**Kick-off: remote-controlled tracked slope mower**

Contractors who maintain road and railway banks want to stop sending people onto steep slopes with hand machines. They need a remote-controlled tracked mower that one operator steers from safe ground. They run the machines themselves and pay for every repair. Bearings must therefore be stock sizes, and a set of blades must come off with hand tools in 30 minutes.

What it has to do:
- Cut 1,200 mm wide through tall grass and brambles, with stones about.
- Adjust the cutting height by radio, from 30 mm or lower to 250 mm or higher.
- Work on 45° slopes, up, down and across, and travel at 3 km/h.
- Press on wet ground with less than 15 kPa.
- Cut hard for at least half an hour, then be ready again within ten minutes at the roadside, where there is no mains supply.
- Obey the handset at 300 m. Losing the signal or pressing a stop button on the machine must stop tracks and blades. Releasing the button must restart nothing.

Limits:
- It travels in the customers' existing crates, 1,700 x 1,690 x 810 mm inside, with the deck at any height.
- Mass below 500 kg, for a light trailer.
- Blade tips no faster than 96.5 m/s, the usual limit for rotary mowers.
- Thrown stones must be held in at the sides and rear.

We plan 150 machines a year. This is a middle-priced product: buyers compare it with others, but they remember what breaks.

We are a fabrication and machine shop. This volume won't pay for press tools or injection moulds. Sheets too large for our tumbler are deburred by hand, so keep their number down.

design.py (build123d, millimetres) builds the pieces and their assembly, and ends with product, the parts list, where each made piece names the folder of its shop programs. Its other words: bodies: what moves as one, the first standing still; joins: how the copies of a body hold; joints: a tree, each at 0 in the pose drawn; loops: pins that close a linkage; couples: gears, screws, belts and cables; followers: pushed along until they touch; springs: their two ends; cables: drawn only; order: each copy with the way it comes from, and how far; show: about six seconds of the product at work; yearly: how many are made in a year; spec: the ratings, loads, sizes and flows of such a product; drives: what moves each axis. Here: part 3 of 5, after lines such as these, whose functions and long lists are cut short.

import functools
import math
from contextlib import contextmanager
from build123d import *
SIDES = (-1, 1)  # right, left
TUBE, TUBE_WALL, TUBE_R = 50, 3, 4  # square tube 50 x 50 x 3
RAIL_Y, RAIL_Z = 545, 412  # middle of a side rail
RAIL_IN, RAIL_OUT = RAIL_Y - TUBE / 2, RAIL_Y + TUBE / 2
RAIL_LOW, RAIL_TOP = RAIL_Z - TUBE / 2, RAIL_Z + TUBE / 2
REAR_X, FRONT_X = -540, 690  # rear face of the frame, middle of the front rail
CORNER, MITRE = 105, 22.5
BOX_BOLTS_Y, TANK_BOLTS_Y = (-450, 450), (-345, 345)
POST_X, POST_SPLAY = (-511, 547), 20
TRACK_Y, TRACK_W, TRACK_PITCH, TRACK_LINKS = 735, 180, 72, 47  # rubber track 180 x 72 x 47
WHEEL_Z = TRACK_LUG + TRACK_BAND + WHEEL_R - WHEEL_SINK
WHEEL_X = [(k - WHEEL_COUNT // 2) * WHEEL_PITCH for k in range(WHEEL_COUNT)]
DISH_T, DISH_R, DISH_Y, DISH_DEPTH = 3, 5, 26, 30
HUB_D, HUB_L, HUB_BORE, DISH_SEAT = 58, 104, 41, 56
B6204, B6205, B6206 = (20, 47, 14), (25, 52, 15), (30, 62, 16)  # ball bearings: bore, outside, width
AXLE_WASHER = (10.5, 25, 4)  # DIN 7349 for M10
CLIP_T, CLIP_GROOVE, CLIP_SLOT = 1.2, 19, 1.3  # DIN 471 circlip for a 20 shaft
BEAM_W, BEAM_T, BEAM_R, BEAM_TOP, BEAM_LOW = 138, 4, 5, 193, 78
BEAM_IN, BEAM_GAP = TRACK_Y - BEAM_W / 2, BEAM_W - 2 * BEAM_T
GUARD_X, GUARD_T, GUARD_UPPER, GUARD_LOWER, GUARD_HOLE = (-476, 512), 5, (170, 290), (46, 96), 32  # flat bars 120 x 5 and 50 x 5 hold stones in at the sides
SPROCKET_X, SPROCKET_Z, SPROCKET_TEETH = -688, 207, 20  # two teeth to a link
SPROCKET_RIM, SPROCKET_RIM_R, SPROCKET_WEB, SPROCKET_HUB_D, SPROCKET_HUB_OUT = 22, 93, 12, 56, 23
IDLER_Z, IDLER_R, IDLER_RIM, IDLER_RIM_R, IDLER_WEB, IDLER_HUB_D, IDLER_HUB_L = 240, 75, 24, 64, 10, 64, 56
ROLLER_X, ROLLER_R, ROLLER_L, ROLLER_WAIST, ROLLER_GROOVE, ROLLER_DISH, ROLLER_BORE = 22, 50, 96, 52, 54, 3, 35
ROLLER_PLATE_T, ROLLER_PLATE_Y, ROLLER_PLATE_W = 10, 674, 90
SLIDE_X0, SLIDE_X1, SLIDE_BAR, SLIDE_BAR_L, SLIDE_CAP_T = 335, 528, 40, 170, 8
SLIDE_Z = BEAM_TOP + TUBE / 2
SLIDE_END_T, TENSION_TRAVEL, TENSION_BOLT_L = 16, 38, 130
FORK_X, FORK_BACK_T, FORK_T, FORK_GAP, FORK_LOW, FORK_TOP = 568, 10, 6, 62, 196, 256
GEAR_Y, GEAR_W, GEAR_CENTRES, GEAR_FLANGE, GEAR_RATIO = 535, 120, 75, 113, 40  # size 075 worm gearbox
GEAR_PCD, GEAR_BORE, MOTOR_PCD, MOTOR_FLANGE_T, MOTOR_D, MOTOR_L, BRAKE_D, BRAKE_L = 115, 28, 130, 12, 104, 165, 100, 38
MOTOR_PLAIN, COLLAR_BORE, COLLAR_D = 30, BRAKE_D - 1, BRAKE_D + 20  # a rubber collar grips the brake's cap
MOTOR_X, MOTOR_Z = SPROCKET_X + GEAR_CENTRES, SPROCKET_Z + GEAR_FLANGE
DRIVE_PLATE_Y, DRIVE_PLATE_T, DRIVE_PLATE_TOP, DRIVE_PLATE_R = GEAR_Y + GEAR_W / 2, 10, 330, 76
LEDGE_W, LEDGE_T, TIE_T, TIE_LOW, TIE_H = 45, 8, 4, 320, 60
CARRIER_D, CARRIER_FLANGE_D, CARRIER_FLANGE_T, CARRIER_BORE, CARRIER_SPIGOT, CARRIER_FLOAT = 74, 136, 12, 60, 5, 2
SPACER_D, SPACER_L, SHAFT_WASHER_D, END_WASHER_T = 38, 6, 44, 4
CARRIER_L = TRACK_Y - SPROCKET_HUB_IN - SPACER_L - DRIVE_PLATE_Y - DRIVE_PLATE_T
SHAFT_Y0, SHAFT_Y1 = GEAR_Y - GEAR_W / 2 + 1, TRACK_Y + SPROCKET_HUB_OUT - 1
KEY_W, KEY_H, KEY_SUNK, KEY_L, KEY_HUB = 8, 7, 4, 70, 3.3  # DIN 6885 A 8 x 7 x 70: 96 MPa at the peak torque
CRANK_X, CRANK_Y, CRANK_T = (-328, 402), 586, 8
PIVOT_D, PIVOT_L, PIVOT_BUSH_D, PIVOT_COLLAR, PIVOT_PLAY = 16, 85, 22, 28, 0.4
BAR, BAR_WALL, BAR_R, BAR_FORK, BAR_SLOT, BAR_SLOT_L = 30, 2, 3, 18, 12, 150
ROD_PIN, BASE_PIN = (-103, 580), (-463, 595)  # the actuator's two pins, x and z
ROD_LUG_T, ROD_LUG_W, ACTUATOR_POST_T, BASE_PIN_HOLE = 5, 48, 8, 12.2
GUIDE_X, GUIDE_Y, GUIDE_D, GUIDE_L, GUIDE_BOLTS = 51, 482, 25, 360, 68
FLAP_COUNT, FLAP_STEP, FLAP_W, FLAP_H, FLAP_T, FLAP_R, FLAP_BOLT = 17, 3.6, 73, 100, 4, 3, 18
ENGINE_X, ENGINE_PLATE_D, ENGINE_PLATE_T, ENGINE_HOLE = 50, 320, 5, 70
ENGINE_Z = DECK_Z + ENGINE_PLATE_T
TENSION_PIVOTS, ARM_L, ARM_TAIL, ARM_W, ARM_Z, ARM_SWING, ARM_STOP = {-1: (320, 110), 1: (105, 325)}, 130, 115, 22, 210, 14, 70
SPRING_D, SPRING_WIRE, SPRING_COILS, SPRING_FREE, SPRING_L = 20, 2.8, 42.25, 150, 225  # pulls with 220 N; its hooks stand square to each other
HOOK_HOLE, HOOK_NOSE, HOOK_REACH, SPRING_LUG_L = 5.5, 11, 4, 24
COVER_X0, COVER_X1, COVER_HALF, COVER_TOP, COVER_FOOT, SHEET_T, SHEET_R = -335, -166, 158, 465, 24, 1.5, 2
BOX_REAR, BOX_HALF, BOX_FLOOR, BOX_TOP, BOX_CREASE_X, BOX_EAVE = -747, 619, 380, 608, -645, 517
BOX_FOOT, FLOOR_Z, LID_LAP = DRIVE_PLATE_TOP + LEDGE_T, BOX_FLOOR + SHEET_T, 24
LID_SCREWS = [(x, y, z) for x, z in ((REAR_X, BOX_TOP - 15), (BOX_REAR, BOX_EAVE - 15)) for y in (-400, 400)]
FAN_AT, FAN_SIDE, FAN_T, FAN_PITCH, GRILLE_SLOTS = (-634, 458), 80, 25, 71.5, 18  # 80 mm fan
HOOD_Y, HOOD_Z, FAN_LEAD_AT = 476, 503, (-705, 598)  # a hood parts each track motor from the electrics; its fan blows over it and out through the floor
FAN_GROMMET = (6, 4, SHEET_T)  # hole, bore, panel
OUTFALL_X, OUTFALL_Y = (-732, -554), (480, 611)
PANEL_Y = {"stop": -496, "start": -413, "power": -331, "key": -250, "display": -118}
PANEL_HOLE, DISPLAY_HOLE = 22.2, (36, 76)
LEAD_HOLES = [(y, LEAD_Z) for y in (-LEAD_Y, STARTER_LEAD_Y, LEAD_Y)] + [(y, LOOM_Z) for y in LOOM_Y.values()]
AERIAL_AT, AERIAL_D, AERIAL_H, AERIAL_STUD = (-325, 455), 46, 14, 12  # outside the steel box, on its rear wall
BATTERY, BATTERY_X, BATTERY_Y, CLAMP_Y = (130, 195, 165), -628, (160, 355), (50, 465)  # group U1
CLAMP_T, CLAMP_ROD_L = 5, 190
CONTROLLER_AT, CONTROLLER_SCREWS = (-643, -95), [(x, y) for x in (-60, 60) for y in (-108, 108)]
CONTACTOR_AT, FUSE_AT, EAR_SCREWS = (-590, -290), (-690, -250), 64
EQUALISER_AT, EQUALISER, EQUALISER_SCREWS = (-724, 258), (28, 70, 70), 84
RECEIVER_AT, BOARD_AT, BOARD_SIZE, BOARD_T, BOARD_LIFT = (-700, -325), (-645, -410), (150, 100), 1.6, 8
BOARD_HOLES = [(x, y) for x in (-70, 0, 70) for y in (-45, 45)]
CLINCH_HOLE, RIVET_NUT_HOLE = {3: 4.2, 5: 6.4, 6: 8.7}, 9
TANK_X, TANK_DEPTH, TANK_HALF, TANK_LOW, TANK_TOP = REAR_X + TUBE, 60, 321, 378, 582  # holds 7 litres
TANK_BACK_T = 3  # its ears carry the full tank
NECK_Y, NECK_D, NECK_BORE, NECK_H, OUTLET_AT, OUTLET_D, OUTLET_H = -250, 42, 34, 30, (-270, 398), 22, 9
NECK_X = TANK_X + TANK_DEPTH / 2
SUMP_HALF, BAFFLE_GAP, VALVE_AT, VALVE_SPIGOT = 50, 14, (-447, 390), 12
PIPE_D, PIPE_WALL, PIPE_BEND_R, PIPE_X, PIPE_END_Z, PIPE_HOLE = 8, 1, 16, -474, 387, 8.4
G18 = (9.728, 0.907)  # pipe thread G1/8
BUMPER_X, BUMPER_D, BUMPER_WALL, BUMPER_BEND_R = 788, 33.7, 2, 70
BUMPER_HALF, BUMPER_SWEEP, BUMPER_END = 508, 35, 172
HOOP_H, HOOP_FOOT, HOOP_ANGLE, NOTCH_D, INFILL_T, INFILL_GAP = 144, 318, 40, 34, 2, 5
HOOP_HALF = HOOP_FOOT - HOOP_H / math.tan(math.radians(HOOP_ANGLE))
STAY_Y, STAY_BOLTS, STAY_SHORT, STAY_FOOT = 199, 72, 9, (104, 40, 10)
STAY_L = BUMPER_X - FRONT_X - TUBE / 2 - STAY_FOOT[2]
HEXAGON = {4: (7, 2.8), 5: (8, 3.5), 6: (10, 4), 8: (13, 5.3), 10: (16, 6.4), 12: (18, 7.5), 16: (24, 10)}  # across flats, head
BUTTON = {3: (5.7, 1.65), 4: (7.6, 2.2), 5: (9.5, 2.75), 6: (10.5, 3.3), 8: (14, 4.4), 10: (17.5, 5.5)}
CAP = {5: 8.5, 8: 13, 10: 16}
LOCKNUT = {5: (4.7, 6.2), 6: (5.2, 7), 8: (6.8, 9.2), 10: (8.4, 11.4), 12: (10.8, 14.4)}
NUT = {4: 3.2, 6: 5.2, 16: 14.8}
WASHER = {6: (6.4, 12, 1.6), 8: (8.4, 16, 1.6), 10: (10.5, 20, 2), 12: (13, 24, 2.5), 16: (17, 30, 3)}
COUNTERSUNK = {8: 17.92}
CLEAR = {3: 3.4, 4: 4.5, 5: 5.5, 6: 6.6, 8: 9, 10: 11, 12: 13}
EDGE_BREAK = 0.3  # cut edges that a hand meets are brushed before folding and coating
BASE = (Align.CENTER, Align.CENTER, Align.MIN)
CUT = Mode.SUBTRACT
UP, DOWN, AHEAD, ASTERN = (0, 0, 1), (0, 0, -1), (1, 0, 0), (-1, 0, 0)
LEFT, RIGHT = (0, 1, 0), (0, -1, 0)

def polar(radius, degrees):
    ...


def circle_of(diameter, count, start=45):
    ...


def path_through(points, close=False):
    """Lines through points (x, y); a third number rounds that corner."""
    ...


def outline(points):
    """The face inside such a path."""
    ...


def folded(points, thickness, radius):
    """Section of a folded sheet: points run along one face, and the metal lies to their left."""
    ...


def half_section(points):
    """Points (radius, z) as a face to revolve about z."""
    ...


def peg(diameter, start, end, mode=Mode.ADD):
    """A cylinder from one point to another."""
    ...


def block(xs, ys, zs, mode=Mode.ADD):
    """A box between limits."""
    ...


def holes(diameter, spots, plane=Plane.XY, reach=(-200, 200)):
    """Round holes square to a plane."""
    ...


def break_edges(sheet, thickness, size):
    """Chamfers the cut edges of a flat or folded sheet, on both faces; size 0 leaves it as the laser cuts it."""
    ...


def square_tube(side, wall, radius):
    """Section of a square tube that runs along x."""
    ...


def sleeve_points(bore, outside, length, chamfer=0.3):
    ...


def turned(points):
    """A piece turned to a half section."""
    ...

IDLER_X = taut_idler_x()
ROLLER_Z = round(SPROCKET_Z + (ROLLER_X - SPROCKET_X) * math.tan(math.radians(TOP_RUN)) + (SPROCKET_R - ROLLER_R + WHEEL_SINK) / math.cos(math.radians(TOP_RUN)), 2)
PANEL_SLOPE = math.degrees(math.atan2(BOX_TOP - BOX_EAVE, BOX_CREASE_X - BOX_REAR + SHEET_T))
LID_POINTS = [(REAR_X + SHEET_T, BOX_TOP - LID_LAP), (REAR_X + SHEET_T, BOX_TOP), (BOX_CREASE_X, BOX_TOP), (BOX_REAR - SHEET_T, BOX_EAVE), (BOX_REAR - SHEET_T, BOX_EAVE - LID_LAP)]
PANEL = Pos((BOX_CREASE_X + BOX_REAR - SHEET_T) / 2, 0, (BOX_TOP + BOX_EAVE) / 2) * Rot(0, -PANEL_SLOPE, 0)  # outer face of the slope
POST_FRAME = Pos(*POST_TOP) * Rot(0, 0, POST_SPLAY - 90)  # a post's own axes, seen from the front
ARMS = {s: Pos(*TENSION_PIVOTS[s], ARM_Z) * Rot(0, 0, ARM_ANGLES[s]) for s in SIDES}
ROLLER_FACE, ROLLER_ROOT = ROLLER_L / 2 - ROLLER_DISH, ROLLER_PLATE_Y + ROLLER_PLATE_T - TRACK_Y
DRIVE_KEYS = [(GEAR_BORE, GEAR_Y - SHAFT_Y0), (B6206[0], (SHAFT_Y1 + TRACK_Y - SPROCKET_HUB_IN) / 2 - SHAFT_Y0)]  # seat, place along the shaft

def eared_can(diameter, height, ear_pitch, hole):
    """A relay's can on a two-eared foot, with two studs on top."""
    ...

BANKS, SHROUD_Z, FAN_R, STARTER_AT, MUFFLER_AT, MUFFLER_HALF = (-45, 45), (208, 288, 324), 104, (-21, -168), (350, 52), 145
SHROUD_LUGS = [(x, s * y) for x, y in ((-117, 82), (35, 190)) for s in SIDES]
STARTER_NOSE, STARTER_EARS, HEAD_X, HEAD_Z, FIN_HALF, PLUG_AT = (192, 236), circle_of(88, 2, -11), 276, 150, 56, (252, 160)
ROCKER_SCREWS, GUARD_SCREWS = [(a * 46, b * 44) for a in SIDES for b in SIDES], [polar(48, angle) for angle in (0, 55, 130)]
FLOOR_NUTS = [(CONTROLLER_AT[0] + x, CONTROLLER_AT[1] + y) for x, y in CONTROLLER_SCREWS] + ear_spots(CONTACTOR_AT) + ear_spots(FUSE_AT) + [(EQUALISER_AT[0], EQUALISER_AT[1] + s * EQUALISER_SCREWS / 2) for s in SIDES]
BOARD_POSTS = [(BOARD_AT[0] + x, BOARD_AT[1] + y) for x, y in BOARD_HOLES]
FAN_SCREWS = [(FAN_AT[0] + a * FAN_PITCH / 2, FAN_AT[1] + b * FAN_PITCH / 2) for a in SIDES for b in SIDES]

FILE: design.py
TRAY_SECTION = [(BOX_REAR, BOX_EAVE - 4), (BOX_REAR, BOX_FLOOR), (REAR_X, BOX_FLOOR), (REAR_X, BOX_TOP - 4)]
CABLE_GLAND_D = 16  # entry thread, major diameter
CABLE_GLAND_TL = 8  # length of the entry thread, from the hexagon
CABLE_GLAND_RING = 1  # sealing ring under the hexagon, squeezed
CABLE_GLAND_S = 19  # spanner size of body and dome nut
CABLE_GLAND_H = 23  # height above the panel, tightened
CABLE_GLAND_HEX = 5.5  # top of the body's hexagon above the panel
CABLE_GLAND_NECK = 16.1  # neck inside the dome nut
CABLE_GLAND_SEAL = 13.2  # outside of the seal
CABLE_GLAND_CMAX = 10  # thickest cable
CABLE_GLAND_NS = 22  # spanner size of the locknut
CABLE_GLAND_NT = 5  # thickness of the locknut
CABLE_GLAND_PANEL = 2  # panel between sealing ring and locknut, as drawn


def make_box_tray(edge_break=EDGE_BREAK):
    with BuildPart() as piece:
        extrude(Plane.XZ * folded(TRAY_SECTION, SHEET_T, SHEET_R), BOX_HALF - SHEET_T, both=True)
        floor, front = (BOX_FLOOR - 1, FLOOR_Z + 1), (REAR_X - 3, REAR_X + 1)
        with BuildSketch(Plane.XY.offset(floor[0])):
            with Locations(*[(sum(OUTFALL_X) / 2, s * sum(OUTFALL_Y) / 2) for s in SIDES]):
                RectangleRounded(OUTFALL_X[1] - OUTFALL_X[0], OUTFALL_Y[1] - OUTFALL_Y[0], 10)
        extrude(amount=floor[1] - floor[0], mode=CUT)
        break_edges(piece, SHEET_T, edge_break)
        holes(CLINCH_HOLE[5], FLOOR_NUTS, reach=floor)
        holes(CLINCH_HOLE[6], [(BATTERY_X, y) for y in CLAMP_Y], reach=floor)
        holes(CLINCH_HOLE[3], BOARD_POSTS, reach=floor)
        holes(CLEAR[8], [(y, RAIL_Z) for y in BOX_BOLTS_Y + TANK_BOLTS_Y], Plane.YZ, front)
        holes(CABLE_GLAND_D + 0.2, LEAD_HOLES, Plane.YZ, front)
        holes(AERIAL_STUD + 0.4, [AERIAL_AT], Plane.YZ, (BOX_REAR - 1, BOX_REAR + 3))
        for x, y, z in LID_SCREWS:
            holes(CLINCH_HOLE[5], [(y, z)], Plane.YZ, (x - 3, x + 3))
    return piece.part


def hood_section(side):
    points = [(side * HOOD_Y, FLOOR_Z), (side * HOOD_Y, HOOD_Z + SHEET_T), (side * (BOX_HALF - SHEET_T), HOOD_Z + SHEET_T)]
    return points[::-side]


def motor_hood(side):
    """A wall and a roof between the tray's walls; its lower corners clear the tray's bends."""
    rear, front, relief = BOX_REAR + SHEET_T, REAR_X - SHEET_T, SHEET_R
    with BuildPart() as piece:
        extrude(Plane.YZ.offset(rear) * folded(hood_section(side), SHEET_T, SHEET_R), front - rear, dir=(1, 0, 0))
        for x, way in ((rear, 1), (front, -1)):
            extrude(Plane.XZ * outline([(x, FLOOR_Z), (x + way * relief, FLOOR_Z), (x, FLOOR_Z + relief)]), BOX_HALF, both=True, mode=CUT)
        holes(BRAKE_D + 6, [(MOTOR_X, side * GEAR_Y)], reach=(HOOD_Z - 1, HOOD_Z + 3))
        holes(FAN_GROMMET[0], [(FAN_LEAD_AT[0], side * FAN_LEAD_AT[1])], reach=(HOOD_Z - 1, HOOD_Z + 3))
    return piece.part


def make_right_hood():
    return motor_hood(-1)


def make_left_hood():
    return motor_hood(1)


def make_motor_collar():
    """Shuts the gap round a track motor's brake against clippings and spray."""
    with BuildPart() as piece:
        Cylinder(COLLAR_D / 2, FLAP_T, align=BASE)
        holes(COLLAR_BORE, [(0, 0)])
    return piece.part


def make_box_end(edge_break=EDGE_BREAK):
    """The lid lies on its upper edges."""
    drop = SHEET_T * math.tan(math.radians(PANEL_SLOPE / 2))
    eave = BOX_EAVE - SHEET_T * math.tan(math.radians(45 - PANEL_SLOPE / 2))
    with BuildPart() as piece:
        with BuildSketch():
            add(outline([(BOX_REAR, BOX_FOOT), (REAR_X, BOX_FOOT), (REAR_X, BOX_TOP - SHEET_T, SHEET_R), (BOX_CREASE_X + drop, BOX_TOP - SHEET_T, SHEET_R), (BOX_REAR, eave, SHEET_R)]))
            with Locations(FAN_AT), PolarLocations(27, GRILLE_SLOTS):
                SlotOverall(23, 4, mode=CUT)
        extrude(amount=SHEET_T)
        break_edges(piece, SHEET_T, edge_break)
        holes(CLEAR[4], FAN_SCREWS)
    return piece.part


def make_box_lid(edge_break=EDGE_BREAK):
    with BuildPart() as piece:
        extrude(Plane.XZ * folded(LID_POINTS, SHEET_T, SHEET_R), BOX_HALF + 1, both=True)
        break_edges(piece, SHEET_T, edge_break)
        holes(PANEL_HOLE, [(0, y) for name, y in PANEL_Y.items() if name != "display"], Plane(PANEL), (-3, 1))
        with Locations(PANEL * Pos(0, PANEL_Y["display"])):
            Box(*DISPLAY_HOLE, 6, mode=CUT)
        for x, y, z in LID_SCREWS:
            holes(CLEAR[5], [(y, z)], Plane.YZ, (x - 3, x + 3))
    return piece.part


def make_battery_clamp():
    """Sawn from flat bar."""
    with BuildPart() as piece:
        Box(30, CLAMP_Y[1] - CLAMP_Y[0] + 20, CLAMP_T, align=BASE)
        holes(CLEAR[6], [(0, y - sum(CLAMP_Y) / 2) for y in CLAMP_Y])
    return piece.part


def make_battery_frame(edge_break=EDGE_BREAK):
    """Lies on the floor round both batteries."""
    with BuildPart() as piece:
        with BuildSketch():
            RectangleRounded(BATTERY[0] + 20, CLAMP_Y[1] - CLAMP_Y[0] + 20, 8)
            RectangleRounded(BATTERY[0] + 0.4, 2 * BATTERY[1] + 0.4, 4, mode=CUT)
        extrude(amount=CLAMP_T)
        break_edges(piece, CLAMP_T, edge_break)
        holes(CLEAR[6], [(0, y - sum(CLAMP_Y) / 2) for y in CLAMP_Y])
    return piece.part

def make_control_board():
    with BuildPart() as piece:
        Box(*BOARD_SIZE, BOARD_T, align=BASE)
        holes(3.2, BOARD_HOLES)
    return piece.part


BATTERY_POLES, POLE_H, POLE_THREAD = {"+": (42, -75), "-": (42, 75)}, 8, 10  # tapped M6
TERMINAL_FUSE_L, TERMINAL_FUSE_H, TERMINAL_LUG_T = 32, 20, 8


def make_battery():
    with BuildPart() as piece:
        with BuildSketch():
            RectangleRounded(*BATTERY[:2], 5)
        extrude(amount=BATTERY[2])
        for x, y in BATTERY_POLES.values():
            peg(16, (x, y, BATTERY[2]), (x, y, BATTERY[2] + POLE_H))
        holes(6, BATTERY_POLES.values(), reach=(BATTERY[2] + POLE_H - POLE_THREAD, BATTERY[2] + POLE_H))
    return piece.part


def make_terminal_fuse():
    """Its lug is bolted to a battery's pole at the origin; the fused lead leaves along y."""
    with BuildPart() as piece:
        Cylinder(10, TERMINAL_LUG_T, align=BASE)
        block((-10, 10), (0, TERMINAL_FUSE_L), (0, TERMINAL_LUG_T))
        block((-10, 10), (12, TERMINAL_FUSE_L), (0, TERMINAL_FUSE_H))
        holes(CLEAR[6], [(0, 0)])
    return piece.part


CONTROLLER_H, CONTROLLER_STUDS = 56, {"B+": (55, -20), "B-": (55, 20), "right": (20, -80), "left": (20, 80), "right Hall": (-10, -80), "left Hall": (-10, 80), "signal": (-50, -80)}


def make_motor_controller():
    with BuildPart() as piece:
        Box(150, 232, 4, align=BASE)
        Box(150, 196, CONTROLLER_H, align=BASE)
        with Locations((-20, 0, CONTROLLER_H)):  # its fan
            Box(80, 80, 14, align=BASE)
        peg(72, (-20, 0, CONTROLLER_H + 8), (-20, 0, CONTROLLER_H + 14), CUT)
        peg(32, (-20, 0, CONTROLLER_H), (-20, 0, CONTROLLER_H + 13))
        for x, y in CONTROLLER_STUDS.values():
            peg(16, (x, y, CONTROLLER_H), (x, y, CONTROLLER_H + 8))
        holes(CLEAR[5], CONTROLLER_SCREWS)
    return piece.part


def make_contactor():
    return eared_can(48, 62, EAR_SCREWS, CLEAR[5])


def make_main_fuse():
    with BuildPart() as piece:
        with BuildSketch():
            RectangleRounded(EAR_SCREWS + 16, 30, 4)
        extrude(amount=3)
        Box(50, 26, 24, align=BASE)
        for s in SIDES:
            peg(10, (s * 16, 0, 24), (s * 16, 0, 34))
        holes(CLEAR[5], [(s * EAR_SCREWS / 2, 0) for s in SIDES])
    return piece.part


def make_equaliser():
    with BuildPart() as piece:
        Box(EQUALISER[0] - 8, EQUALISER_SCREWS + 14, 3, align=BASE)
        Box(*EQUALISER, align=BASE)
        holes(CLEAR[5], [(0, s * EQUALISER_SCREWS / 2) for s in SIDES])
    return piece.part


def make_receiver():
    with BuildPart() as piece:
        Box(47, 26, 15, align=BASE)
        fillet(piece.edges().filter_by(Axis.Z), 2)
        peg(6, (12, 0, 15), (12, 0, 22))  # socket of the aerial's lead
    return piece.part


def make_fan():
    with BuildPart() as piece:
        with BuildSketch(Plane.XY, Plane.XY.offset(FAN_T - 4)):
            RectangleRounded(FAN_SIDE, FAN_SIDE, 3.5)
        extrude(amount=4)
        Cylinder(FAN_SIDE / 2 - 0.2, FAN_T, align=BASE)
        with Locations(*[(x - FAN_AT[0], y - FAN_AT[1]) for x, y in FAN_SCREWS]):
            Cylinder(4, FAN_T, align=BASE)
        holes(76.4, [(0, 0)])
        Cylinder(17.5, 3, align=BASE)
        with PolarLocations(28, 4):
            Box(23, 4, 3, align=BASE)
        peg(4, (0, 0, 3), (0, 0, 18))
        holes(4.3, [(x - FAN_AT[0], y - FAN_AT[1]) for x, y in FAN_SCREWS])
    return piece.part


def make_fan_rotor():
    with BuildPart() as piece:
        peg(35, (0, 0, 3.2), (0, 0, FAN_T - 0.5))
        with Locations((0, 0, 14)), PolarLocations(26, 7):
            Box(20, 20, 1.2, rotation=(50, 0, 0))
        peg(4.1, (0, 0, 3), (0, 0, 18.2), CUT)
    return piece.part


def make_push_button():
    """22 mm panel switch; z = 0 is the panel's face."""
    return turned([(0, -36), (10, -36), (10, -16), (11, -16), (11, 0), (12.5, 0), (12.5, 1.4), (11.7, 2.2), (9, 2.2), (9, 1.6), (8.5, 1.6), (8.5, 2.6), (0, 3)])


def make_key_switch():
    with BuildPart() as piece:
        revolve(half_section([(0, -40), (10, -40), (10, -16), (11, -16), (11, 0), (13.5, 0), (13.5, 3), (11, 6), (0, 6)]), Axis.Z)
        block((-1.2, 1.2), (-5, 5), (-6, 6), CUT)
    return piece.part


def make_panel_nut():
    with BuildPart() as piece:
        with BuildSketch():
            RegularPolygon(12.5, 6, major_radius=False)
        extrude(amount=3)
        holes(22, [(0, 0)])
    return piece.part


def make_display():
    """Battery and hour meter, snapped into the panel."""
    w, l = DISPLAY_HOLE
    with BuildPart() as piece:
        Box(w + 5, l + 6, 2.5, align=BASE)
        block((0.2 - w / 2, w / 2 - 0.2), (0.2 - l / 2, l / 2 - 0.2), (-20, 0))
        block((-12, 12), (-30, 30), (2, 3), CUT)
        for s in SIDES:
            extrude(Plane.YZ * outline([(s * (l / 2 - 1), -SHEET_T), (s * (l / 2 + 0.5), -SHEET_T), (s * (l / 2 - 1), -12)]), 5, both=True)
    return piece.part


def cable_gland_helper(s, z, h):
    with BuildPart() as hexagon:
        with Locations((0, 0, z)):
            Cylinder(0.578 * s, h, align=(Align.CENTER, Align.CENTER, Align.MIN))
        chamfer(hexagon.faces().sort_by(Axis.Z)[-1].edges(), 0.05 * s)
        with BuildSketch(Plane.XY.offset(z)):
            RegularPolygon(s / 2, 6, major_radius=False)
        extrude(amount=h, mode=Mode.INTERSECT)
    return hexagon.part


def make_cable_gland_body():
    r, top, end = CABLE_GLAND_D / 2, 0.66 * CABLE_GLAND_H, CABLE_GLAND_RING - CABLE_GLAND_TL
    with BuildPart() as body:
        add(cable_gland_helper(CABLE_GLAND_S, CABLE_GLAND_RING, CABLE_GLAND_HEX - CABLE_GLAND_RING))
        with BuildSketch(Plane.XZ):  # entry thread below, neck for the dome nut above
            Polygon((0, end), (r - 0.7, end), (r, end + 0.7), (r, CABLE_GLAND_RING + 0.5), (CABLE_GLAND_NECK / 2, CABLE_GLAND_RING + 0.5), (CABLE_GLAND_NECK / 2, top), (0, top), align=None)
        revolve(axis=Axis.Z)
        with BuildSketch(Plane.XZ):  # cable bore, and the pocket of the seal
            Polygon((0, -CABLE_GLAND_TL - 1), (CABLE_GLAND_CMAX / 2 + 0.4, -CABLE_GLAND_TL - 1), (CABLE_GLAND_CMAX / 2 + 0.4, CABLE_GLAND_HEX), (CABLE_GLAND_SEAL / 2, CABLE_GLAND_HEX), (CABLE_GLAND_SEAL / 2, top + 1), (0, top + 1), align=None)
        revolve(axis=Axis.Z, mode=Mode.SUBTRACT)
    return body.part


def make_cable_gland_seal():
    with BuildPart() as seal:
        with BuildSketch(Plane.XZ):
            Polygon((CABLE_GLAND_CMAX / 2, CABLE_GLAND_HEX), (CABLE_GLAND_SEAL / 2 - 0.05, CABLE_GLAND_HEX), (CABLE_GLAND_SEAL / 2 - 0.05, 0.7 * CABLE_GLAND_H), (CABLE_GLAND_CMAX / 2 + 0.6, 0.93 * CABLE_GLAND_H), (CABLE_GLAND_CMAX / 2, 0.93 * CABLE_GLAND_H), align=None)
        revolve(axis=Axis.Z)
        with BuildSketch():  # the sealing ring under the hexagon
            Circle(CABLE_GLAND_S / 2)
            Circle(CABLE_GLAND_D / 2 + 0.1, mode=Mode.SUBTRACT)
        extrude(amount=CABLE_GLAND_RING)
    return seal.part


def make_cable_gland_dome_nut():
    low, mouth = CABLE_GLAND_HEX + 1, CABLE_GLAND_CMAX / 2 + 0.7
    with BuildPart() as nut:
        add(cable_gland_helper(CABLE_GLAND_S, low, 0.64 * CABLE_GLAND_H - low))
        with BuildSketch(Plane.XZ):  # the rounded dome
            with BuildLine():
                Polyline((0, low), (0.48 * CABLE_GLAND_S, low), (0.48 * CABLE_GLAND_S, 0.7 * CABLE_GLAND_H))
                RadiusArc((0.48 * CABLE_GLAND_S, 0.7 * CABLE_GLAND_H), (mouth + 0.5, CABLE_GLAND_H), -0.42 * CABLE_GLAND_S)
                Polyline((mouth + 0.5, CABLE_GLAND_H), (0, CABLE_GLAND_H), (0, low))
            make_face()
        revolve(axis=Axis.Z)
        with BuildSketch(Plane.XZ):  # thread, then the cone that squeezes the seal
            Polygon((0, low - 1), (CABLE_GLAND_NECK / 2 + 0.05, low - 1), (CABLE_GLAND_NECK / 2 + 0.05, 0.67 * CABLE_GLAND_H), (CABLE_GLAND_SEAL / 2, 0.7 * CABLE_GLAND_H + 0.1), (mouth, 0.93 * CABLE_GLAND_H), (mouth, CABLE_GLAND_H + 1), (0, CABLE_GLAND_H + 1), align=None)
        revolve(axis=Axis.Z, mode=Mode.SUBTRACT)
    return nut.part


def make_cable_gland_locknut():
    with BuildPart() as nut:
        add(cable_gland_helper(CABLE_GLAND_NS, CABLE_GLAND_PANEL, CABLE_GLAND_NT), rotation=(180, 0, 0))
        Cylinder(CABLE_GLAND_D / 2 + 0.05, 4 * CABLE_GLAND_H, mode=Mode.SUBTRACT)
    return nut.part


def make_aerial():
    """A flat puck; z = 0 is the wall's outer face."""
    return turned([(0, -12), (AERIAL_STUD / 2, -12), (AERIAL_STUD / 2, 0), (AERIAL_D / 2, 0), (AERIAL_D / 2, AERIAL_H, 6), (0, AERIAL_H)])


def make_aerial_nut():
    with BuildPart() as piece:
        hexagon(17, 4)
        holes(AERIAL_STUD, [(0, 0)])
    return piece.part


# ================================================================ Fuel tank; its sheets are drawn in place
TANK_PAN = [(TANK_X + TANK_BACK_T, TANK_LOW), (TANK_X + TANK_DEPTH, TANK_LOW), (TANK_X + TANK_DEPTH, TANK_TOP), (TANK_X + TANK_BACK_T, TANK_TOP)]


def make_tank_pan():
    with BuildPart() as piece:
        extrude(Plane.XZ * folded(TANK_PAN, SHEET_T, SHEET_R), TANK_HALF - SHEET_T, both=True)
        holes(NECK_BORE, [(NECK_X, NECK_Y)], reach=(TANK_TOP - 3, TANK_TOP + 1))
        holes(PIPE_D + 0.2, [OUTLET_AT], Plane.YZ, (NECK_X, 0))
    return piece.part


def make_tank_end():
    with BuildPart() as piece:
        extrude(outline([TANK_PAN[0], (*TANK_PAN[1], SHEET_R + SHEET_T), (*TANK_PAN[2], SHEET_R + SHEET_T), TANK_PAN[3]]), SHEET_T)
    return piece.part


def make_tank_back(edge_break=EDGE_BREAK):
    """Its two ears are bolted to the rear rail."""
    ear = TANK_BOLTS_Y[1] + 16
    half = [(TANK_HALF, TANK_LOW), (ear, RAIL_LOW + 8, 8), (ear, RAIL_TOP - 8, 8), (TANK_HALF, RAIL_TOP + 16, 8), (TANK_HALF, TANK_TOP)]
    with BuildPart() as piece:
        extrude(outline(half + [(-p[0], *p[1:]) for p in half[::-1]]), TANK_BACK_T)
        break_edges(piece, TANK_BACK_T, edge_break)
        holes(CLEAR[8], [(y, RAIL_Z) for y in TANK_BOLTS_Y])
    return piece.part


PIPE_SLOPE = math.degrees(math.atan2(OUTLET_AT[1] - PIPE_END_Z, -OUTLET_AT[0]))
DIP_PIPE = [(0, math.dist(OUTLET_AT, (0, PIPE_END_Z))), (0, 0), (TANK_X + TANK_DEPTH - PIPE_X, 0)]


def make_dip_pipe():
    """From the middle of the sump's floor to the outlet; its origin is its bend's corner."""
    start, corner, end = DIP_PIPE
    with BuildPart() as piece:
        with BuildSketch(Plane(start, z_dir=RIGHT)):
            Circle(PIPE_D / 2)
            Circle(PIPE_D / 2 - PIPE_WALL, mode=CUT)
        sweep(path=path_through([start, (*corner, PIPE_BEND_R), end]))
    return piece.part


def tank_baffle(pipe_holes):
    """Welded all round; air, and fuel as the tank is filled, pass over its top."""
    back, front, low, top = TANK_X + TANK_BACK_T, TANK_X + TANK_DEPTH - SHEET_T, TANK_LOW + SHEET_T, TANK_TOP - BAFFLE_GAP
    with BuildPart() as piece:
        extrude(outline([(back, low), (front, low, SHEET_R), (front, top), (back, top)]), SHEET_T)
        holes(VALVE_SPIGOT + 0.2, [VALVE_AT])
        for at in pipe_holes:
            holes(PIPE_HOLE, [at])
    return piece.part


def make_right_baffle():
    return tank_baffle([(PIPE_X, round(PIPE_END_Z + (SUMP_HALF + SHEET_T / 2) * math.tan(math.radians(PIPE_SLOPE)), 1))])


def make_left_baffle():
    return tank_baffle([])


def make_check_valve():
    """Lets fuel flow along z, which starts at the baffle's face; four slots pass it round the ball."""
    with BuildPart() as piece:
        revolve(half_section([(3.5, -4), (VALVE_SPIGOT / 2, -4), (VALVE_SPIGOT / 2, 0), (8, 0), (8, 22), (3.5, 22), (3.5, 20), (5.2, 20), (5.2, 5), (3.5, 2)]), Axis.Z)
        with Locations((0, 0, 13)), PolarLocations(6.5, 4, 45):
            Box(6, 4, 10, mode=CUT)
    return piece.part


def make_valve_ball():
    with BuildPart() as piece:
        Sphere(5)
    return piece.part


NECK_THREAD, NECK_PITCH = 14, 1.5  # M42 x 1.5


def make_filler_neck():
    r, relief, start = NECK_D / 2, NECK_D / 2 - 1.2, NECK_H - NECK_THREAD
    return turned([(NECK_BORE / 2, 0), (r, 0), (r, start - 4), (relief, start - 4), (relief, start), (r, start), (r, NECK_H - 1), (r - 1, NECK_H), (NECK_BORE / 2, NECK_H)])


def make_outlet_boss():
    return turned([(G18[0] / 2, 0), (OUTLET_D / 2, 0), (OUTLET_D / 2, OUTLET_H - 0.5), (OUTLET_D / 2 - 0.5, OUTLET_H), (G18[0] / 2, OUTLET_H)])


def make_fuel_cap():
    """Lockable, with its key and a vent that shuts when fuel reaches it; z = 0 lies on the neck."""
    with BuildPart() as piece:
        revolve(half_section([(0, 0), (NECK_D / 2, 0), (NECK_D / 2, -12), (28, -12), (28, -4), (32, -2), (32, 16), (26, 26), (12, 30), (12, 36), (0, 36)]), Axis.Z)
        with PolarLocations(38, 8):
            Cylinder(9, 30, align=BASE, mode=CUT)
        extrude(Plane.XZ * outline([(-4, 36), (4, 36), (4, 42), (15, 44, 3), (15, 68, 6), (-15, 68, 6), (-15, 44, 3), (-4, 42)]), 2.5, both=True)
    return piece.part


def make_hose_barb():
    with BuildPart() as piece:
        with BuildSketch():
            RegularPolygon(7, 6, major_radius=False)
        extrude(amount=5)
        peg(G18[0], (0, 0, -7), (0, 0, 0))
        peg(8, (0, 0, 5), (0, 0, 11))
        with Locations(*[(0, 0, 9.4 + 4.4 * k) for k in range(4)]):
            Cone(4.5, 3.9, 4.4, align=BASE)
        holes(6, [(0, 0)])
    return piece.part


# ================================================================ Bumper
def bent_tube(points):
    path = path_through([points[0], *[(*p, BUMPER_BEND_R) for p in points[1:-1]], points[-1]])
    with BuildPart() as tube:
        with BuildSketch(Plane(Vector(*points[0]), z_dir=Vector(*points[1]) - Vector(*points[0]))):
            Circle(BUMPER_D / 2)
            Circle(BUMPER_D / 2 - BUMPER_WALL, mode=CUT)
        sweep(path=path)
    return tube.part


BUMPER_BACK, BUMPER_OUT = polar(BUMPER_END, 90 + BUMPER_SWEEP)
BUMPER_POINTS = [(BUMPER_BACK, -BUMPER_HALF - BUMPER_OUT), (0, -BUMPER_HALF), (0, BUMPER_HALF), (BUMPER_BACK, BUMPER_HALF + BUMPER_OUT)]
HOOP_POINTS = [(HOOP_FOOT, 0), (HOOP_HALF, HOOP_H), (-HOOP_HALF, HOOP_H), (-HOOP_FOOT, 0)]


def make_bumper():
    return bent_tube(BUMPER_POINTS)


def make_bumper_hoop():
    """Both ends are notched for the bumper, which runs along x."""
    with BuildPart() as piece:
        add(bent_tube(HOOP_POINTS))
        peg(NOTCH_D, (-BUMPER_HALF, 0, 0), (BUMPER_HALF, 0, 0), CUT)
    return piece.part


def make_bumper_infill(edge_break=EDGE_BREAK):
    r, slope = BUMPER_D / 2, math.radians(HOOP_ANGLE)
    inset = (r + INFILL_GAP) / math.sin(slope)
    low, top = HOOP_FOOT - inset - r / math.tan(slope), HOOP_FOOT - inset - (HOOP_H - r) / math.tan(slope)
    with BuildPart() as piece:
        extrude(outline([(-low, r, 2), (low, r, 2), (top, HOOP_H - r, BUMPER_BEND_R - r), (-top, HOOP_H - r, BUMPER_BEND_R - r)]), INFILL_T)
        break_edges(piece, INFILL_T, edge_break)
    return piece.part


def make_bumper_stay():
    with BuildPart() as piece:
        extrude(square_tube(BAR, BAR_WALL, BAR_R), STAY_L - STAY_SHORT)
        holes(NOTCH_D, [(STAY_L, 0)], Plane.XZ)
    return piece.part


def make_stay_foot():
    with BuildPart() as piece:
        with BuildSketch():
            RectangleRounded(*STAY_FOOT[:2], 5)
        extrude(amount=STAY_FOOT[2])
        holes(10, [(s * STAY_BOLTS / 2, 0) for s in SIDES])  # M10
    return piece.part


# ================================================================ Standard parts
def shank(d, length):
    revolve(half_section([(0, -length), (d * 0.44, -length), (d / 2, d * 0.06 - length), (d / 2, 0), (0, 0)]), Axis.Z)


def hexagon(flats, height, z=0):
    extrude(Pos(0, 0, z) * outline(circle_of(flats / math.cos(math.pi / 6), 6, 0)), height)


def socket(flats, top, depth):
    extrude(Pos(0, 0, top - depth) * outline(circle_of(flats / math.cos(math.pi / 6), 6, 0)), depth, mode=CUT)


def make_hex_bolt(d, length):
    with BuildPart() as piece:
        hexagon(*HEXAGON[d])
        shank(d, length)
    return piece.part


FLANGE_BOLT_D = 6  # thread, major diameter
FLANGE_BOLT_L = 16  # length under the flange
FLANGE_BOLT_PITCH = 1  # thread pitch, coarse
FLANGE_BOLT_S = 10  # across flats
FLANGE_BOLT_K = 6.6  # head height with the flange
FLANGE_BOLT_DC = 14.2  # flange diameter
FLANGE_BOLT_EDGE = 1.1  # flange thickness at its edge


def make_flange_bolt_bolt():
    up = (Align.CENTER, Align.CENTER, Align.MIN)
    with BuildPart() as bolt:
        with BuildSketch():
            RegularPolygon(FLANGE_BOLT_S / 2, 6, major_radius=False)
        extrude(amount=FLANGE_BOLT_K)
        Cone(0.475 * FLANGE_BOLT_S + 1.732 * FLANGE_BOLT_K, 0.475 * FLANGE_BOLT_S, FLANGE_BOLT_K, align=up, mode=Mode.INTERSECT)  # takes the top corners off
        Cylinder(FLANGE_BOLT_DC / 2, FLANGE_BOLT_EDGE, align=up)
        with Locations((0, 0, FLANGE_BOLT_EDGE)):
            Cone(FLANGE_BOLT_DC / 2, FLANGE_BOLT_S / 2, 0.22 * (FLANGE_BOLT_DC - FLANGE_BOLT_S), align=up)  # the flange slopes up to the flats
        with Locations((0, 0, FLANGE_BOLT_PITCH - FLANGE_BOLT_L)):
            Cylinder(FLANGE_BOLT_D / 2, FLANGE_BOLT_L - FLANGE_BOLT_PITCH, align=up)
        with Locations((0, 0, -FLANGE_BOLT_L)):
            Cone(FLANGE_BOLT_D / 2 - 0.7 * FLANGE_BOLT_PITCH, FLANGE_BOLT_D / 2, FLANGE_BOLT_PITCH, align=up)
    return bolt.part


def make_button_screw(d, length):
    head, high = BUTTON[d]
    with BuildPart() as piece:
        revolve(half_section([(0, 0), (head / 2, 0), (head / 2, high * 0.15), (head * 0.41, high * 0.62, d * 0.4), (head * 0.21, high), (0, high)]), Axis.Z)
        shank(d, length)
        socket(d * 0.6, high, high * 0.6)
    return piece.part


def make_cap_screw(d, length):
    with BuildPart() as piece:
        Cylinder(CAP[d] / 2, d, align=BASE)
        shank(d, length)
        socket(d * 0.8, d, d * 0.55)
    return piece.part


def make_countersunk_screw(d, length):
    head = COUNTERSUNK[d] / 2
    with BuildPart() as piece:
        revolve(half_section([(0, 0), (head, 0), (d / 2, d / 2 - head), (0, d / 2 - head)]), Axis.Z)
        shank(d, length)
        socket(d * 0.6, 0, d * 0.4)
    return piece.part


def make_carriage_bolt(d, length):
    """Its square neck slides in a slot."""
    with BuildPart() as piece:
        revolve(half_section([(0, 0), (10, 0), (10, 0.6), (6, 4.5, 6), (0, 4.5)]), Axis.Z)
        block((-d / 2, d / 2), (-d / 2, d / 2), (-5, 0))
        shank(d, length)
    return piece.part


def make_rivet_nut():
    """M6; the collar that its neck folds to under the sheet is left out."""
    r = RIVET_NUT_HOLE / 2
    return turned([(3, -14), (r, -14), (r, 0), (6.5, 0), (6.5, 1.5), (3.6, 1.5), (3.6, -7.5), (3, -7.5)])


def make_grommet(hole, bore, panel):
    """z = 0 is the panel's face."""
    r, lip = hole / 2, hole / 2 + 2
    return turned([(bore / 2, -panel - 2), (lip, -panel - 2, 0.8), (lip, -panel, 0.8), (r, -panel), (r, 0), (lip, 0, 0.8), (lip, 2, 0.8), (bore / 2, 2)])


def make_threaded_rod(d, length):
    with BuildPart() as piece:
        shank(d, length)
    return piece.part


def make_nut(d):
    with BuildPart() as piece:
        hexagon(HEXAGON[d][0], NUT[d])
        holes(d, [(0, 0)])
    return piece.part


def make_locknut(d):
    flats, (body, high) = HEXAGON[d][0], LOCKNUT[d]
    with BuildPart() as piece:
        hexagon(flats, body)
        with Locations((0, 0, body)):
            Cone(flats * 0.47, flats * 0.4, high - body, align=BASE)
        holes(d, [(0, 0)])
    return piece.part


def make_ring(bore, outside, length):
    """Washers, spacers and standoffs."""
    with BuildPart() as piece:
        Cylinder(outside / 2, length, align=BASE)
        holes(bore, [(0, 0)], reach=(0, length))
    return piece.part


def make_clinch_nut(d):
    body, high = {5: (8.7, 2), 6: (11, 4)}[d]
    return turned([(d / 2, -0.9), (CLINCH_HOLE[d] / 2, -0.9), (CLINCH_HOLE[d] / 2, 0), (body / 2, 0), (body / 2, high), (d / 2, high)])


def race_points(radius, width):
    """The deep groove in which the balls run."""
    return [(radius - depth, width / 2 + z) for depth, z in ((0, -3), (1.5, -2), (1.5, 2), (0, 3))]


def make_inner_ring(bore, outside, width):
    points, r = sleeve_points(bore, bore + 8.6, width, 0.6), bore / 2 + 4.3
    return turned(points[:3] + race_points(r, width) + points[3:])


def make_outer_ring(bore, outside, width):
    """With balls and seals."""
    seal, lip, r = bore / 2 + 4.4, outside / 2 - 3.5, outside / 2
    return turned([(seal, 0.3), (lip, 0.3), (lip, 0), (r - 0.6, 0), (r, 0.6), (r, width - 0.6), (r - 0.6, width), (lip, width), (lip, width - 0.3), (seal, width - 0.3), *race_points(seal, width)[::-1]])


def make_circlip():
    with BuildPart() as piece:
        with BuildSketch():
            with Locations((0, 0.5)):
                Circle(CLIP_GROOVE / 2 + 2.1)
            with Locations((0, -10.5)):
                Rectangle(11.6, 4.6)
            Circle(CLIP_GROOVE / 2, mode=CUT)
            with Locations((0, -10)):
                Rectangle(3.6, 10, mode=CUT)
        extrude(amount=CLIP_T)
    return piece.part


def make_key(width, height, length):
    with BuildPart() as piece:
        with BuildSketch():
            SlotOverall(length, width)
        extrude(amount=height)
    return piece.part


def make_clevis_pin():
    with BuildPart() as piece:
        r = PIVOT_D / 2 - 0.03
        revolve(half_section([(0, -PIVOT_L), (r - 1.5, -PIVOT_L), (r, 2.5 - PIVOT_L), (r, 0), (12.5, 0), (12.5, 3), (11, 4.5), (0, 4.5)]), Axis.Z)
        peg(4, (-10, 0, 6 - PIVOT_L), (10, 0, 6 - PIVOT_L), CUT)
    return piece.part


def make_r_clip():
    """Its straight leg lies on x, through the pin."""
    wire, length = 3.2, 60
    grip, loop, bend, y = (PIVOT_D + wire) / 2 + 0.05, 2.4 * wire, 2 * wire, 3.2 * wire
    x = math.sqrt((grip + bend) ** 2 - y**2)
    back = -x - math.sqrt((bend + loop) ** 2 - (y - loop) ** 2)
    f, g, tip = loop / (loop + bend), grip / (grip + bend), length + back - loop - wire / 2
    with BuildPart() as piece:
        with BuildLine() as line:
            Line((tip, 0), (back, 0))
            a = TangentArc((back, 0), (back + f * (-x - back), loop + f * (y - loop)), tangent=(-1, 0))
            b = TangentArc(a @ 1, (-g * x, g * y), tangent=a % 1)
            c = TangentArc(b @ 1, (g * x, g * y), tangent=b % 1)
            TangentArc(c @ 1, (x + 0.77 * bend, y - 0.64 * bend), tangent=c % 1)
        with BuildSketch(Plane((tip, 0, 0), z_dir=(-1, 0, 0))):
            Circle(wire / 2)
        sweep(path=line.line)
    return piece.part


# ================================================================ Where each copy stands, in the order of assembly
HAND = {-1: "right", 1: "left"}
places, bodies, joins, joints, order, benches = {}, {"frame": []}, [], [], [], []
named = {}  # copies that the product's description refers to


def facing(way, x, y, z):
    """A place whose z points that way."""
    return Plane((x, y, z), (0, 1, 0) if abs(way[0]) > 0.7 else AHEAD, way).location


def outward(side, x, y, z):
    return facing((0, side, 0), x, side * y, z)


def inward(side, x, y, z):
    return facing((0, -side, 0), x, side * y, z)


def upright(side, x, y, z, thickness):
    """For a plate whose outline lies in x and z, from y outward."""
    return outward(-1, x, -side * y - (thickness if side > 0 else 0), z)


def copy_of(piece, place, body):
    places.setdefault(piece, []).append(place)
    bodies.setdefault(body, []).append(name := f"{piece}-{len(places[piece])}")
    return name


def step(names, way, travel, **how):
    (benches[-1] if benches else order).append({"put": names, **(how or {"from": [round(v, 4) for v in way], "travel": travel})})


def fit(piece, spots, body="frame", way=None, travel=60, to=(), by="weld", **how):
    """One step for copies of a piece, which come along their own z unless a way is given, and are joined to others."""
    spots = [spots] if isinstance(spots, Location) else spots
    names = [copy_of(piece, spot, body) for spot in spots]
    ways = [tuple(round(v, 4) for v in way or Plane(spot).z_dir) for spot in spots]
    for one in dict.fromkeys(ways):
        step([name for name, w in zip(names, ways) if w == one], one, travel, **how)
    joins.extend([name, other, by] for name in names for other in to)
    return names[0]


def unit(parts, way=None, travel=60, **how):
    """One step for the parts (piece, place, body) of a bought unit."""
    step(names := [copy_of(*part) for part in parts], way, travel, **how)
    return names


@contextmanager
def bench(name, way, travel):
    """Built aside, then put in as one."""
    benches.append([])
    yield
    order.append({"group": name, "steps": benches.pop()})
    step([f"@{name}"], way, travel)


def hinge(name, on, at, axis, moves=None, **more):
    joints.append({"name": name, "type": "hinge", "on": on, "moves": moves or name, "at": list(at), "axis": list(axis), **more})


def bearing(size, place, inner_body, outer_body, housing=None, way=None, travel=60):
    inner, outer = unit([(f"Inner ring {size}", place, inner_body), (f"Outer ring {size}", place, outer_body)], way or Plane(place).z_dir, travel)
    if housing:
        joins.append([outer, housing, "press"])
    return inner


def cable_gland(place, panel, body="frame"):
    way = Plane(place).z_dir
    unit([(f"Cable gland {part}", place, body) for part in ("body", "seal", "dome nut")], way, 10)
    fit("Cable gland locknut", place * Pos(0, 0, CABLE_GLAND_PANEL - panel), body, way=-way, travel=10)


def bolted(bolt, spots, body="frame", washer=None, travel=60):
    """Bolts whose heads, or washers, bear on spots. Every screw that has no locknut is fitted with medium threadlocker."""
    spots = [spots] if isinstance(spots, Location) else spots
    if washer:
        fit(f"Washer M{washer}", spots, body, travel=10)
    return fit(bolt, [spot * Pos(0, 0, WASHER[washer][2] if washer else 0) for spot in spots], body, travel=travel)


def nutted(spots, above, below, **how):
    """Flange bolts and locknuts through two sheets of the deck that meet at spots."""
    bolted("Flange bolt M6x16", [spot * Pos(0, 0, above) for spot in spots], "deck", travel=20)
    fit("Locknut M6", [spot * facing(DOWN, 0, 0, -below) for spot in spots], "deck", travel=12, **how)


def shaft_end(place, body, washer="Shaft washer", bolt="Bolt M10x25"):
    fit(washer, place, body, travel=10)
    fit(bolt, place * Pos(0, 0, END_WASHER_T), body, travel=30)


def key_in(place, diameter, z, body, piece="Key 8x7x70", depth=KEY_SUNK):
    fit(piece, place * Plane((diameter / 2 - depth, 0, z), UP, AHEAD).location, body, travel=8)


def on_bearings(middle, hub, hub_length, axle_piece, fixed, turning):
    """A hollow axle, two 6204 and two circlips in a hub."""
    axle = fit(axle_piece, middle, fixed, travel=130)
    for end in (middle, middle * Rot(180, 0, 0)):
        joins.append([bearing(6204, end * Pos(0, 0, hub_length / 2 - B6204[2]), fixed, turning, hub), axle, "press"])
        fit("Circlip", end * Pos(0, 0, hub_length / 2), fixed, travel=20)


# The welded frame (MIG)
with bench("frame", UP, 10):
    rear_rail = fit("Rear rail", Pos(REAR_X + TUBE / 2, -RAIL_IN, RAIL_Z) * Rot(0, 0, 90))
    for s in SIDES:
        out, over = (0, s, 0), Rot(90 + 90 * s, 0, 0)
        named["rail", s] = fit("Side rail", Pos(REAR_X, s * RAIL_Y, RAIL_Z) * over, way=out, to=[rear_rail])
        named["corner", s] = fit("Corner rail", Pos(FRONT_X - CORNER, s * RAIL_Y, RAIL_Z) * over * Rot(0, 0, 45), way=UP, to=[named["rail", s]])
    front_rail = fit("Front rail", Pos(FRONT_X, CORNER - RAIL_Y, RAIL_Z) * Rot(0, 0, 90), way=AHEAD, to=[named["corner", s] for s in SIDES])
    fit("Rail sleeve", [facing(AHEAD, REAR_X, y, RAIL_Z) for y in BOX_BOLTS_Y + TANK_BOLTS_Y], to=[rear_rail])
    fit("Rail sleeve", [facing(AHEAD, FRONT_X - TUBE / 2, a * STAY_Y + b * STAY_BOLTS / 2, RAIL_Z) for a in SIDES for b in SIDES], to=[front_rail])
    for s in SIDES:
        out = (0, s, 0)
        fit("Rail sleeve", [outward(s, GUIDE_X + k * GUIDE_BOLTS / 2, RAIL_IN, RAIL_Z) for k in SIDES], to=[named["rail", s]])
        posts = [fit("Post", Plane((x, 0, 0), out, (s, 0, 0)).location * POST_FRAME, way=out, to=[named["rail", s]]) for x in POST_X]
        with bench(f"{HAND[s]} beam", out, 60):
            beam = fit("Track beam", Pos(0, s * TRACK_Y, WHEEL_Z) * Rot(0, 0, 90 + 90 * s))
            fit("Axle boss", [outward(s, x, BEAM_IN + BEAM_T, WHEEL_Z) for x in WHEEL_X], travel=10, to=[beam])
            for guard in ("Upper guard", "Lower guard"):
                fit(guard, upright(s, 0, BEAM_IN - GUARD_T, 0, GUARD_T), way=(0, -s, 0), to=[beam])
            named["roller bracket", s] = fit("Roller bracket", upright(s, ROLLER_X, ROLLER_PLATE_Y, ROLLER_Z, ROLLER_PLATE_T), way=UP, to=[beam])
            named["slide tube", s] = fit("Slide tube", Pos(SLIDE_X0, s * TRACK_Y, SLIDE_Z), way=UP, to=[beam])
            named["slide end", s] = fit("Slide end", facing(ASTERN, SLIDE_X0, s * TRACK_Y, SLIDE_Z), way=UP, to=[named["slide tube", s], beam])
        joins.extend([beam, post, "weld"] for post in posts)
        plate = fit("Drive plate", upright(s, SPROCKET_X, DRIVE_PLATE_Y, SPROCKET_Z, DRIVE_PLATE_T), way=ASTERN, to=posts[:1])
        named["ledge", s] = fit("Ledge", Pos(0, s * DRIVE_PLATE_Y - (LEDGE_W if s < 0 else 0), DRIVE_PLATE_TOP), way=ASTERN, to=[plate, posts[0]])
        fit("Actuator post", upright(s, BASE_PIN[0], RAIL_OUT, BASE_PIN[1], ACTUATOR_POST_T), way=out, to=[named["rail", s]])
    fit("Tie bar", facing(ASTERN, BOX_REAR, 0, TIE_LOW + TIE_H / 2), to=[named["ledge", s] for s in SIDES])

# Running gear and track drives
for s in SIDES:
    hand, out, inboard, across = HAND[s], (0, s, 0), (0, -s, 0), (0, 1, 0)
    roller, middle = f"{hand} carrier roller", outward(s, ROLLER_X, TRACK_Y, ROLLER_Z)
    with bench(roller, UP, 100):
        named[roller] = fit("Carrier roller", middle, roller)
        rings = [bearing(6204, middle * Rot(turn, 0, 0) * Pos(0, 0, ROLLER_FACE - B6204[2]), "frame", roller, named[roller]) for turn in (0, 180)]
        fit("Roller axle", middle, way=inboard, travel=110, to=rings, by="press")
        fit("Circlip", middle * Pos(0, 0, ROLLER_FACE), travel=20)
    roller_bolt = inward(s, ROLLER_X, ROLLER_PLATE_Y, ROLLER_Z)
    fit("Washer M12", roller_bolt, travel=60)  # in through the upper guard's hole, as the bolt
    bolted("Bolt M12x30", roller_bolt * Pos(0, 0, WASHER[12][2]))
    hinge(roller, "frame", middle.position, across)

    fork, screw, idler, middle = f"{hand} fork", f"{hand} tension bolt", f"{hand} idler", outward(s, IDLER_X, TRACK_Y, IDLER_Z)
    with bench(fork, AHEAD, SLIDE_BAR_L):
        tail = (FORK_X - SLIDE_BAR_L + SLIDE_CAP_T, s * TRACK_Y, SLIDE_Z)
        slide = fit("Slide bar", Pos(*tail), fork)
        named[fork] = fit("Slide cap", facing(ASTERN, *tail), fork, to=[slide])
        named["fork back", s] = fit("Fork back", facing(AHEAD, FORK_X, s * TRACK_Y, (FORK_LOW + FORK_TOP) / 2), fork, to=[slide])
        fit("Fork cheek", [upright(s, IDLER_X, y, IDLER_Z, FORK_T) for y in (TRACK_Y + FORK_GAP / 2, TRACK_Y - FORK_GAP / 2 - FORK_T)], fork, way=AHEAD, to=[named["fork back", s]])
    with bench(idler, AHEAD, 120):
        named[idler] = fit("Idler", middle, idler)
        on_bearings(middle, named[idler], IDLER_HUB_L, "Idler axle", fork, idler)
    bolted("Button screw M10x90", middle * Pos(0, 0, FORK_GAP / 2 + FORK_T), fork, washer=10, travel=95)
    fit("Locknut M10", inward(s, IDLER_X, TRACK_Y - FORK_GAP / 2 - FORK_T, IDLER_Z), fork, travel=20)
    with bench(screw, ASTERN, 90):
        named[screw] = fit("Bolt M16x130", facing(ASTERN, FORK_X - SLIDE_BAR_L - TENSION_BOLT_L, s * TRACK_Y, SLIDE_Z), screw)
        fit("Nut M16", facing(ASTERN, SLIDE_X0 - SLIDE_END_T, s * TRACK_Y, SLIDE_Z), screw, way=AHEAD, travel=100)
    joints.append({"name": screw, "type": "screw", "on": "frame", "moves": screw, "at": [SLIDE_X0, s * TRACK_Y, SLIDE_Z], "axis": AHEAD, "pitch": 2, "range": [-TENSION_TRAVEL * 180, 0]})
    joints.append({"name": fork, "type": "slide", "on": "frame", "moves": fork, "at": [SLIDE_X1, s * TRACK_Y, SLIDE_Z], "axis": AHEAD, "range": [-TENSION_TRAVEL, 0]})  # 15 more are in hand as the track stretches
    hinge(idler, fork, middle.position, across)

    sprocket, rotor = f"{hand} sprocket", f"{hand} motor"
    gearbox, axle, worm = Pos(SPROCKET_X, s * GEAR_Y, SPROCKET_Z), outward(s, SPROCKET_X, GEAR_Y, SPROCKET_Z), Pos(MOTOR_X, s * GEAR_Y, SPROCKET_Z)
    ends = [axle * Rot(turn, 0, 0) for turn in (0, 180)]
    named["gears", s] = unit([("Gearbox", gearbox, "frame"), ("Worm wheel", axle, sprocket), ("Worm", worm, rotor), *[("Gearbox bearing", end * Pos(0, 0, 35.2), "frame") for end in ends],
                              *[("Gearbox seal", end * Pos(0, 0, GEAR_W / 2 - 8), "frame") for end in ends]], inboard, 150)
    shaft = outward(s, SPROCKET_X, SHAFT_Y0, SPROCKET_Z)
    with bench(f"{hand} drive shaft", out, 140):
        drive_shaft = fit("Drive shaft", shaft, sprocket)
        key_in(shaft, *DRIVE_KEYS[0], sprocket)
    shaft_end(inward(s, SPROCKET_X, GEAR_Y - GEAR_W / 2, SPROCKET_Z), sprocket)
    carrier = outward(s, SPROCKET_X, DRIVE_PLATE_Y + DRIVE_PLATE_T, SPROCKET_Z)
    fit("Bearing carrier", carrier, travel=170)
    bolted("Bolt M8x35", [carrier * Pos(x, y, CARRIER_FLANGE_T) for x, y in circle_of(GEAR_PCD, 4)])
    bearing(6206, carrier * Pos(0, 0, CARRIER_L - B6206[2]), sprocket, "frame", travel=110)
    fit("Spacer", carrier * Pos(0, 0, CARRIER_L), sprocket, travel=90)
    key_in(shaft, *DRIVE_KEYS[1], sprocket)
    named[sprocket] = fit("Sprocket", outward(s, SPROCKET_X, TRACK_Y, SPROCKET_Z), sprocket, travel=90)
    shaft_end(outward(s, SPROCKET_X, TRACK_Y + SPROCKET_HUB_OUT, SPROCKET_Z), sprocket)
    motor = Pos(MOTOR_X, s * GEAR_Y, MOTOR_Z)
    named[rotor] = unit([("Track motor", motor, "frame"), ("Motor rotor", motor, rotor), ("Motor brake", motor * Pos(0, 0, MOTOR_FLANGE_T + MOTOR_L), "frame")], UP, 60)
    bolted("Cap screw M8x25", [motor * Pos(x, y, MOTOR_FLANGE_T) for x, y in circle_of(MOTOR_PCD, 4)])
    hinge(f"{hand} track", "frame", axle.position, across, sprocket)
    hinge(rotor, "frame", motor.position, UP)

    for k, x in enumerate(WHEEL_X, 1):
        wheel, middle = f"{hand} road wheel {k}", outward(s, x, TRACK_Y, WHEEL_Z)
        with bench(wheel, DOWN, 150):
            hub = fit("Wheel hub", middle, wheel)
            named[wheel] = fit("Wheel dish", [middle * Rot(turn, 0, 0) * Pos(0, 0, DISH_Y) for turn in (0, 180)], wheel, to=[hub])
            on_bearings(middle, hub, HUB_L, "Wheel axle", "frame", wheel)
        hinge(wheel, "frame", middle.position, across)
    fit("Axle washer", [outward(s, x, TRACK_Y + BEAM_W / 2, WHEEL_Z) for x in WHEEL_X], travel=10)
    bolted("Cap screw M10x140", [outward(s, x, TRACK_Y + BEAM_W / 2 + AXLE_WASHER[2], WHEEL_Z) for x in WHEEL_X], travel=145)

# The deck, built up on the bench
ENGINE, CRANK_AXIS = Pos(ENGINE_X, 0, ENGINE_Z), Pos(ENGINE_X, 0, 0)
CYLINDERS = {s: ENGINE * Rot(0, 0, angle) for s, angle in zip(SIDES, BANKS)}
HEADS = [cylinder * facing(AHEAD, HEAD_X, 0, HEAD_Z) for cylinder in CYLINDERS.values()]
ENGINE_SCREWS = [*[ENGINE * Pos(x, y, SHROUD_Z[0] + 8) for x, y in SHROUD_LUGS], *[ENGINE * Pos(*STARTER_AT) * facing(DOWN, x, y, STARTER_NOSE[0] + 6) for x, y in STARTER_EARS],
                 *[head * Pos(x, y, 8) for head in HEADS for x, y in ROCKER_SCREWS], *[ENGINE * outward(s, MUFFLER_AT[0] + x, MUFFLER_HALF, MUFFLER_AT[1] + z) for s in SIDES for x, z in GUARD_SCREWS]]
SPRING_ENDS = {s: [arm * Pos(ARM_W / 2 + HOOK_REACH + x, -ARM_TAIL, CRANK_T / 2) for x in (0, SPRING_L)] for s, arm in ARMS.items()}  # at the arm, at the lug
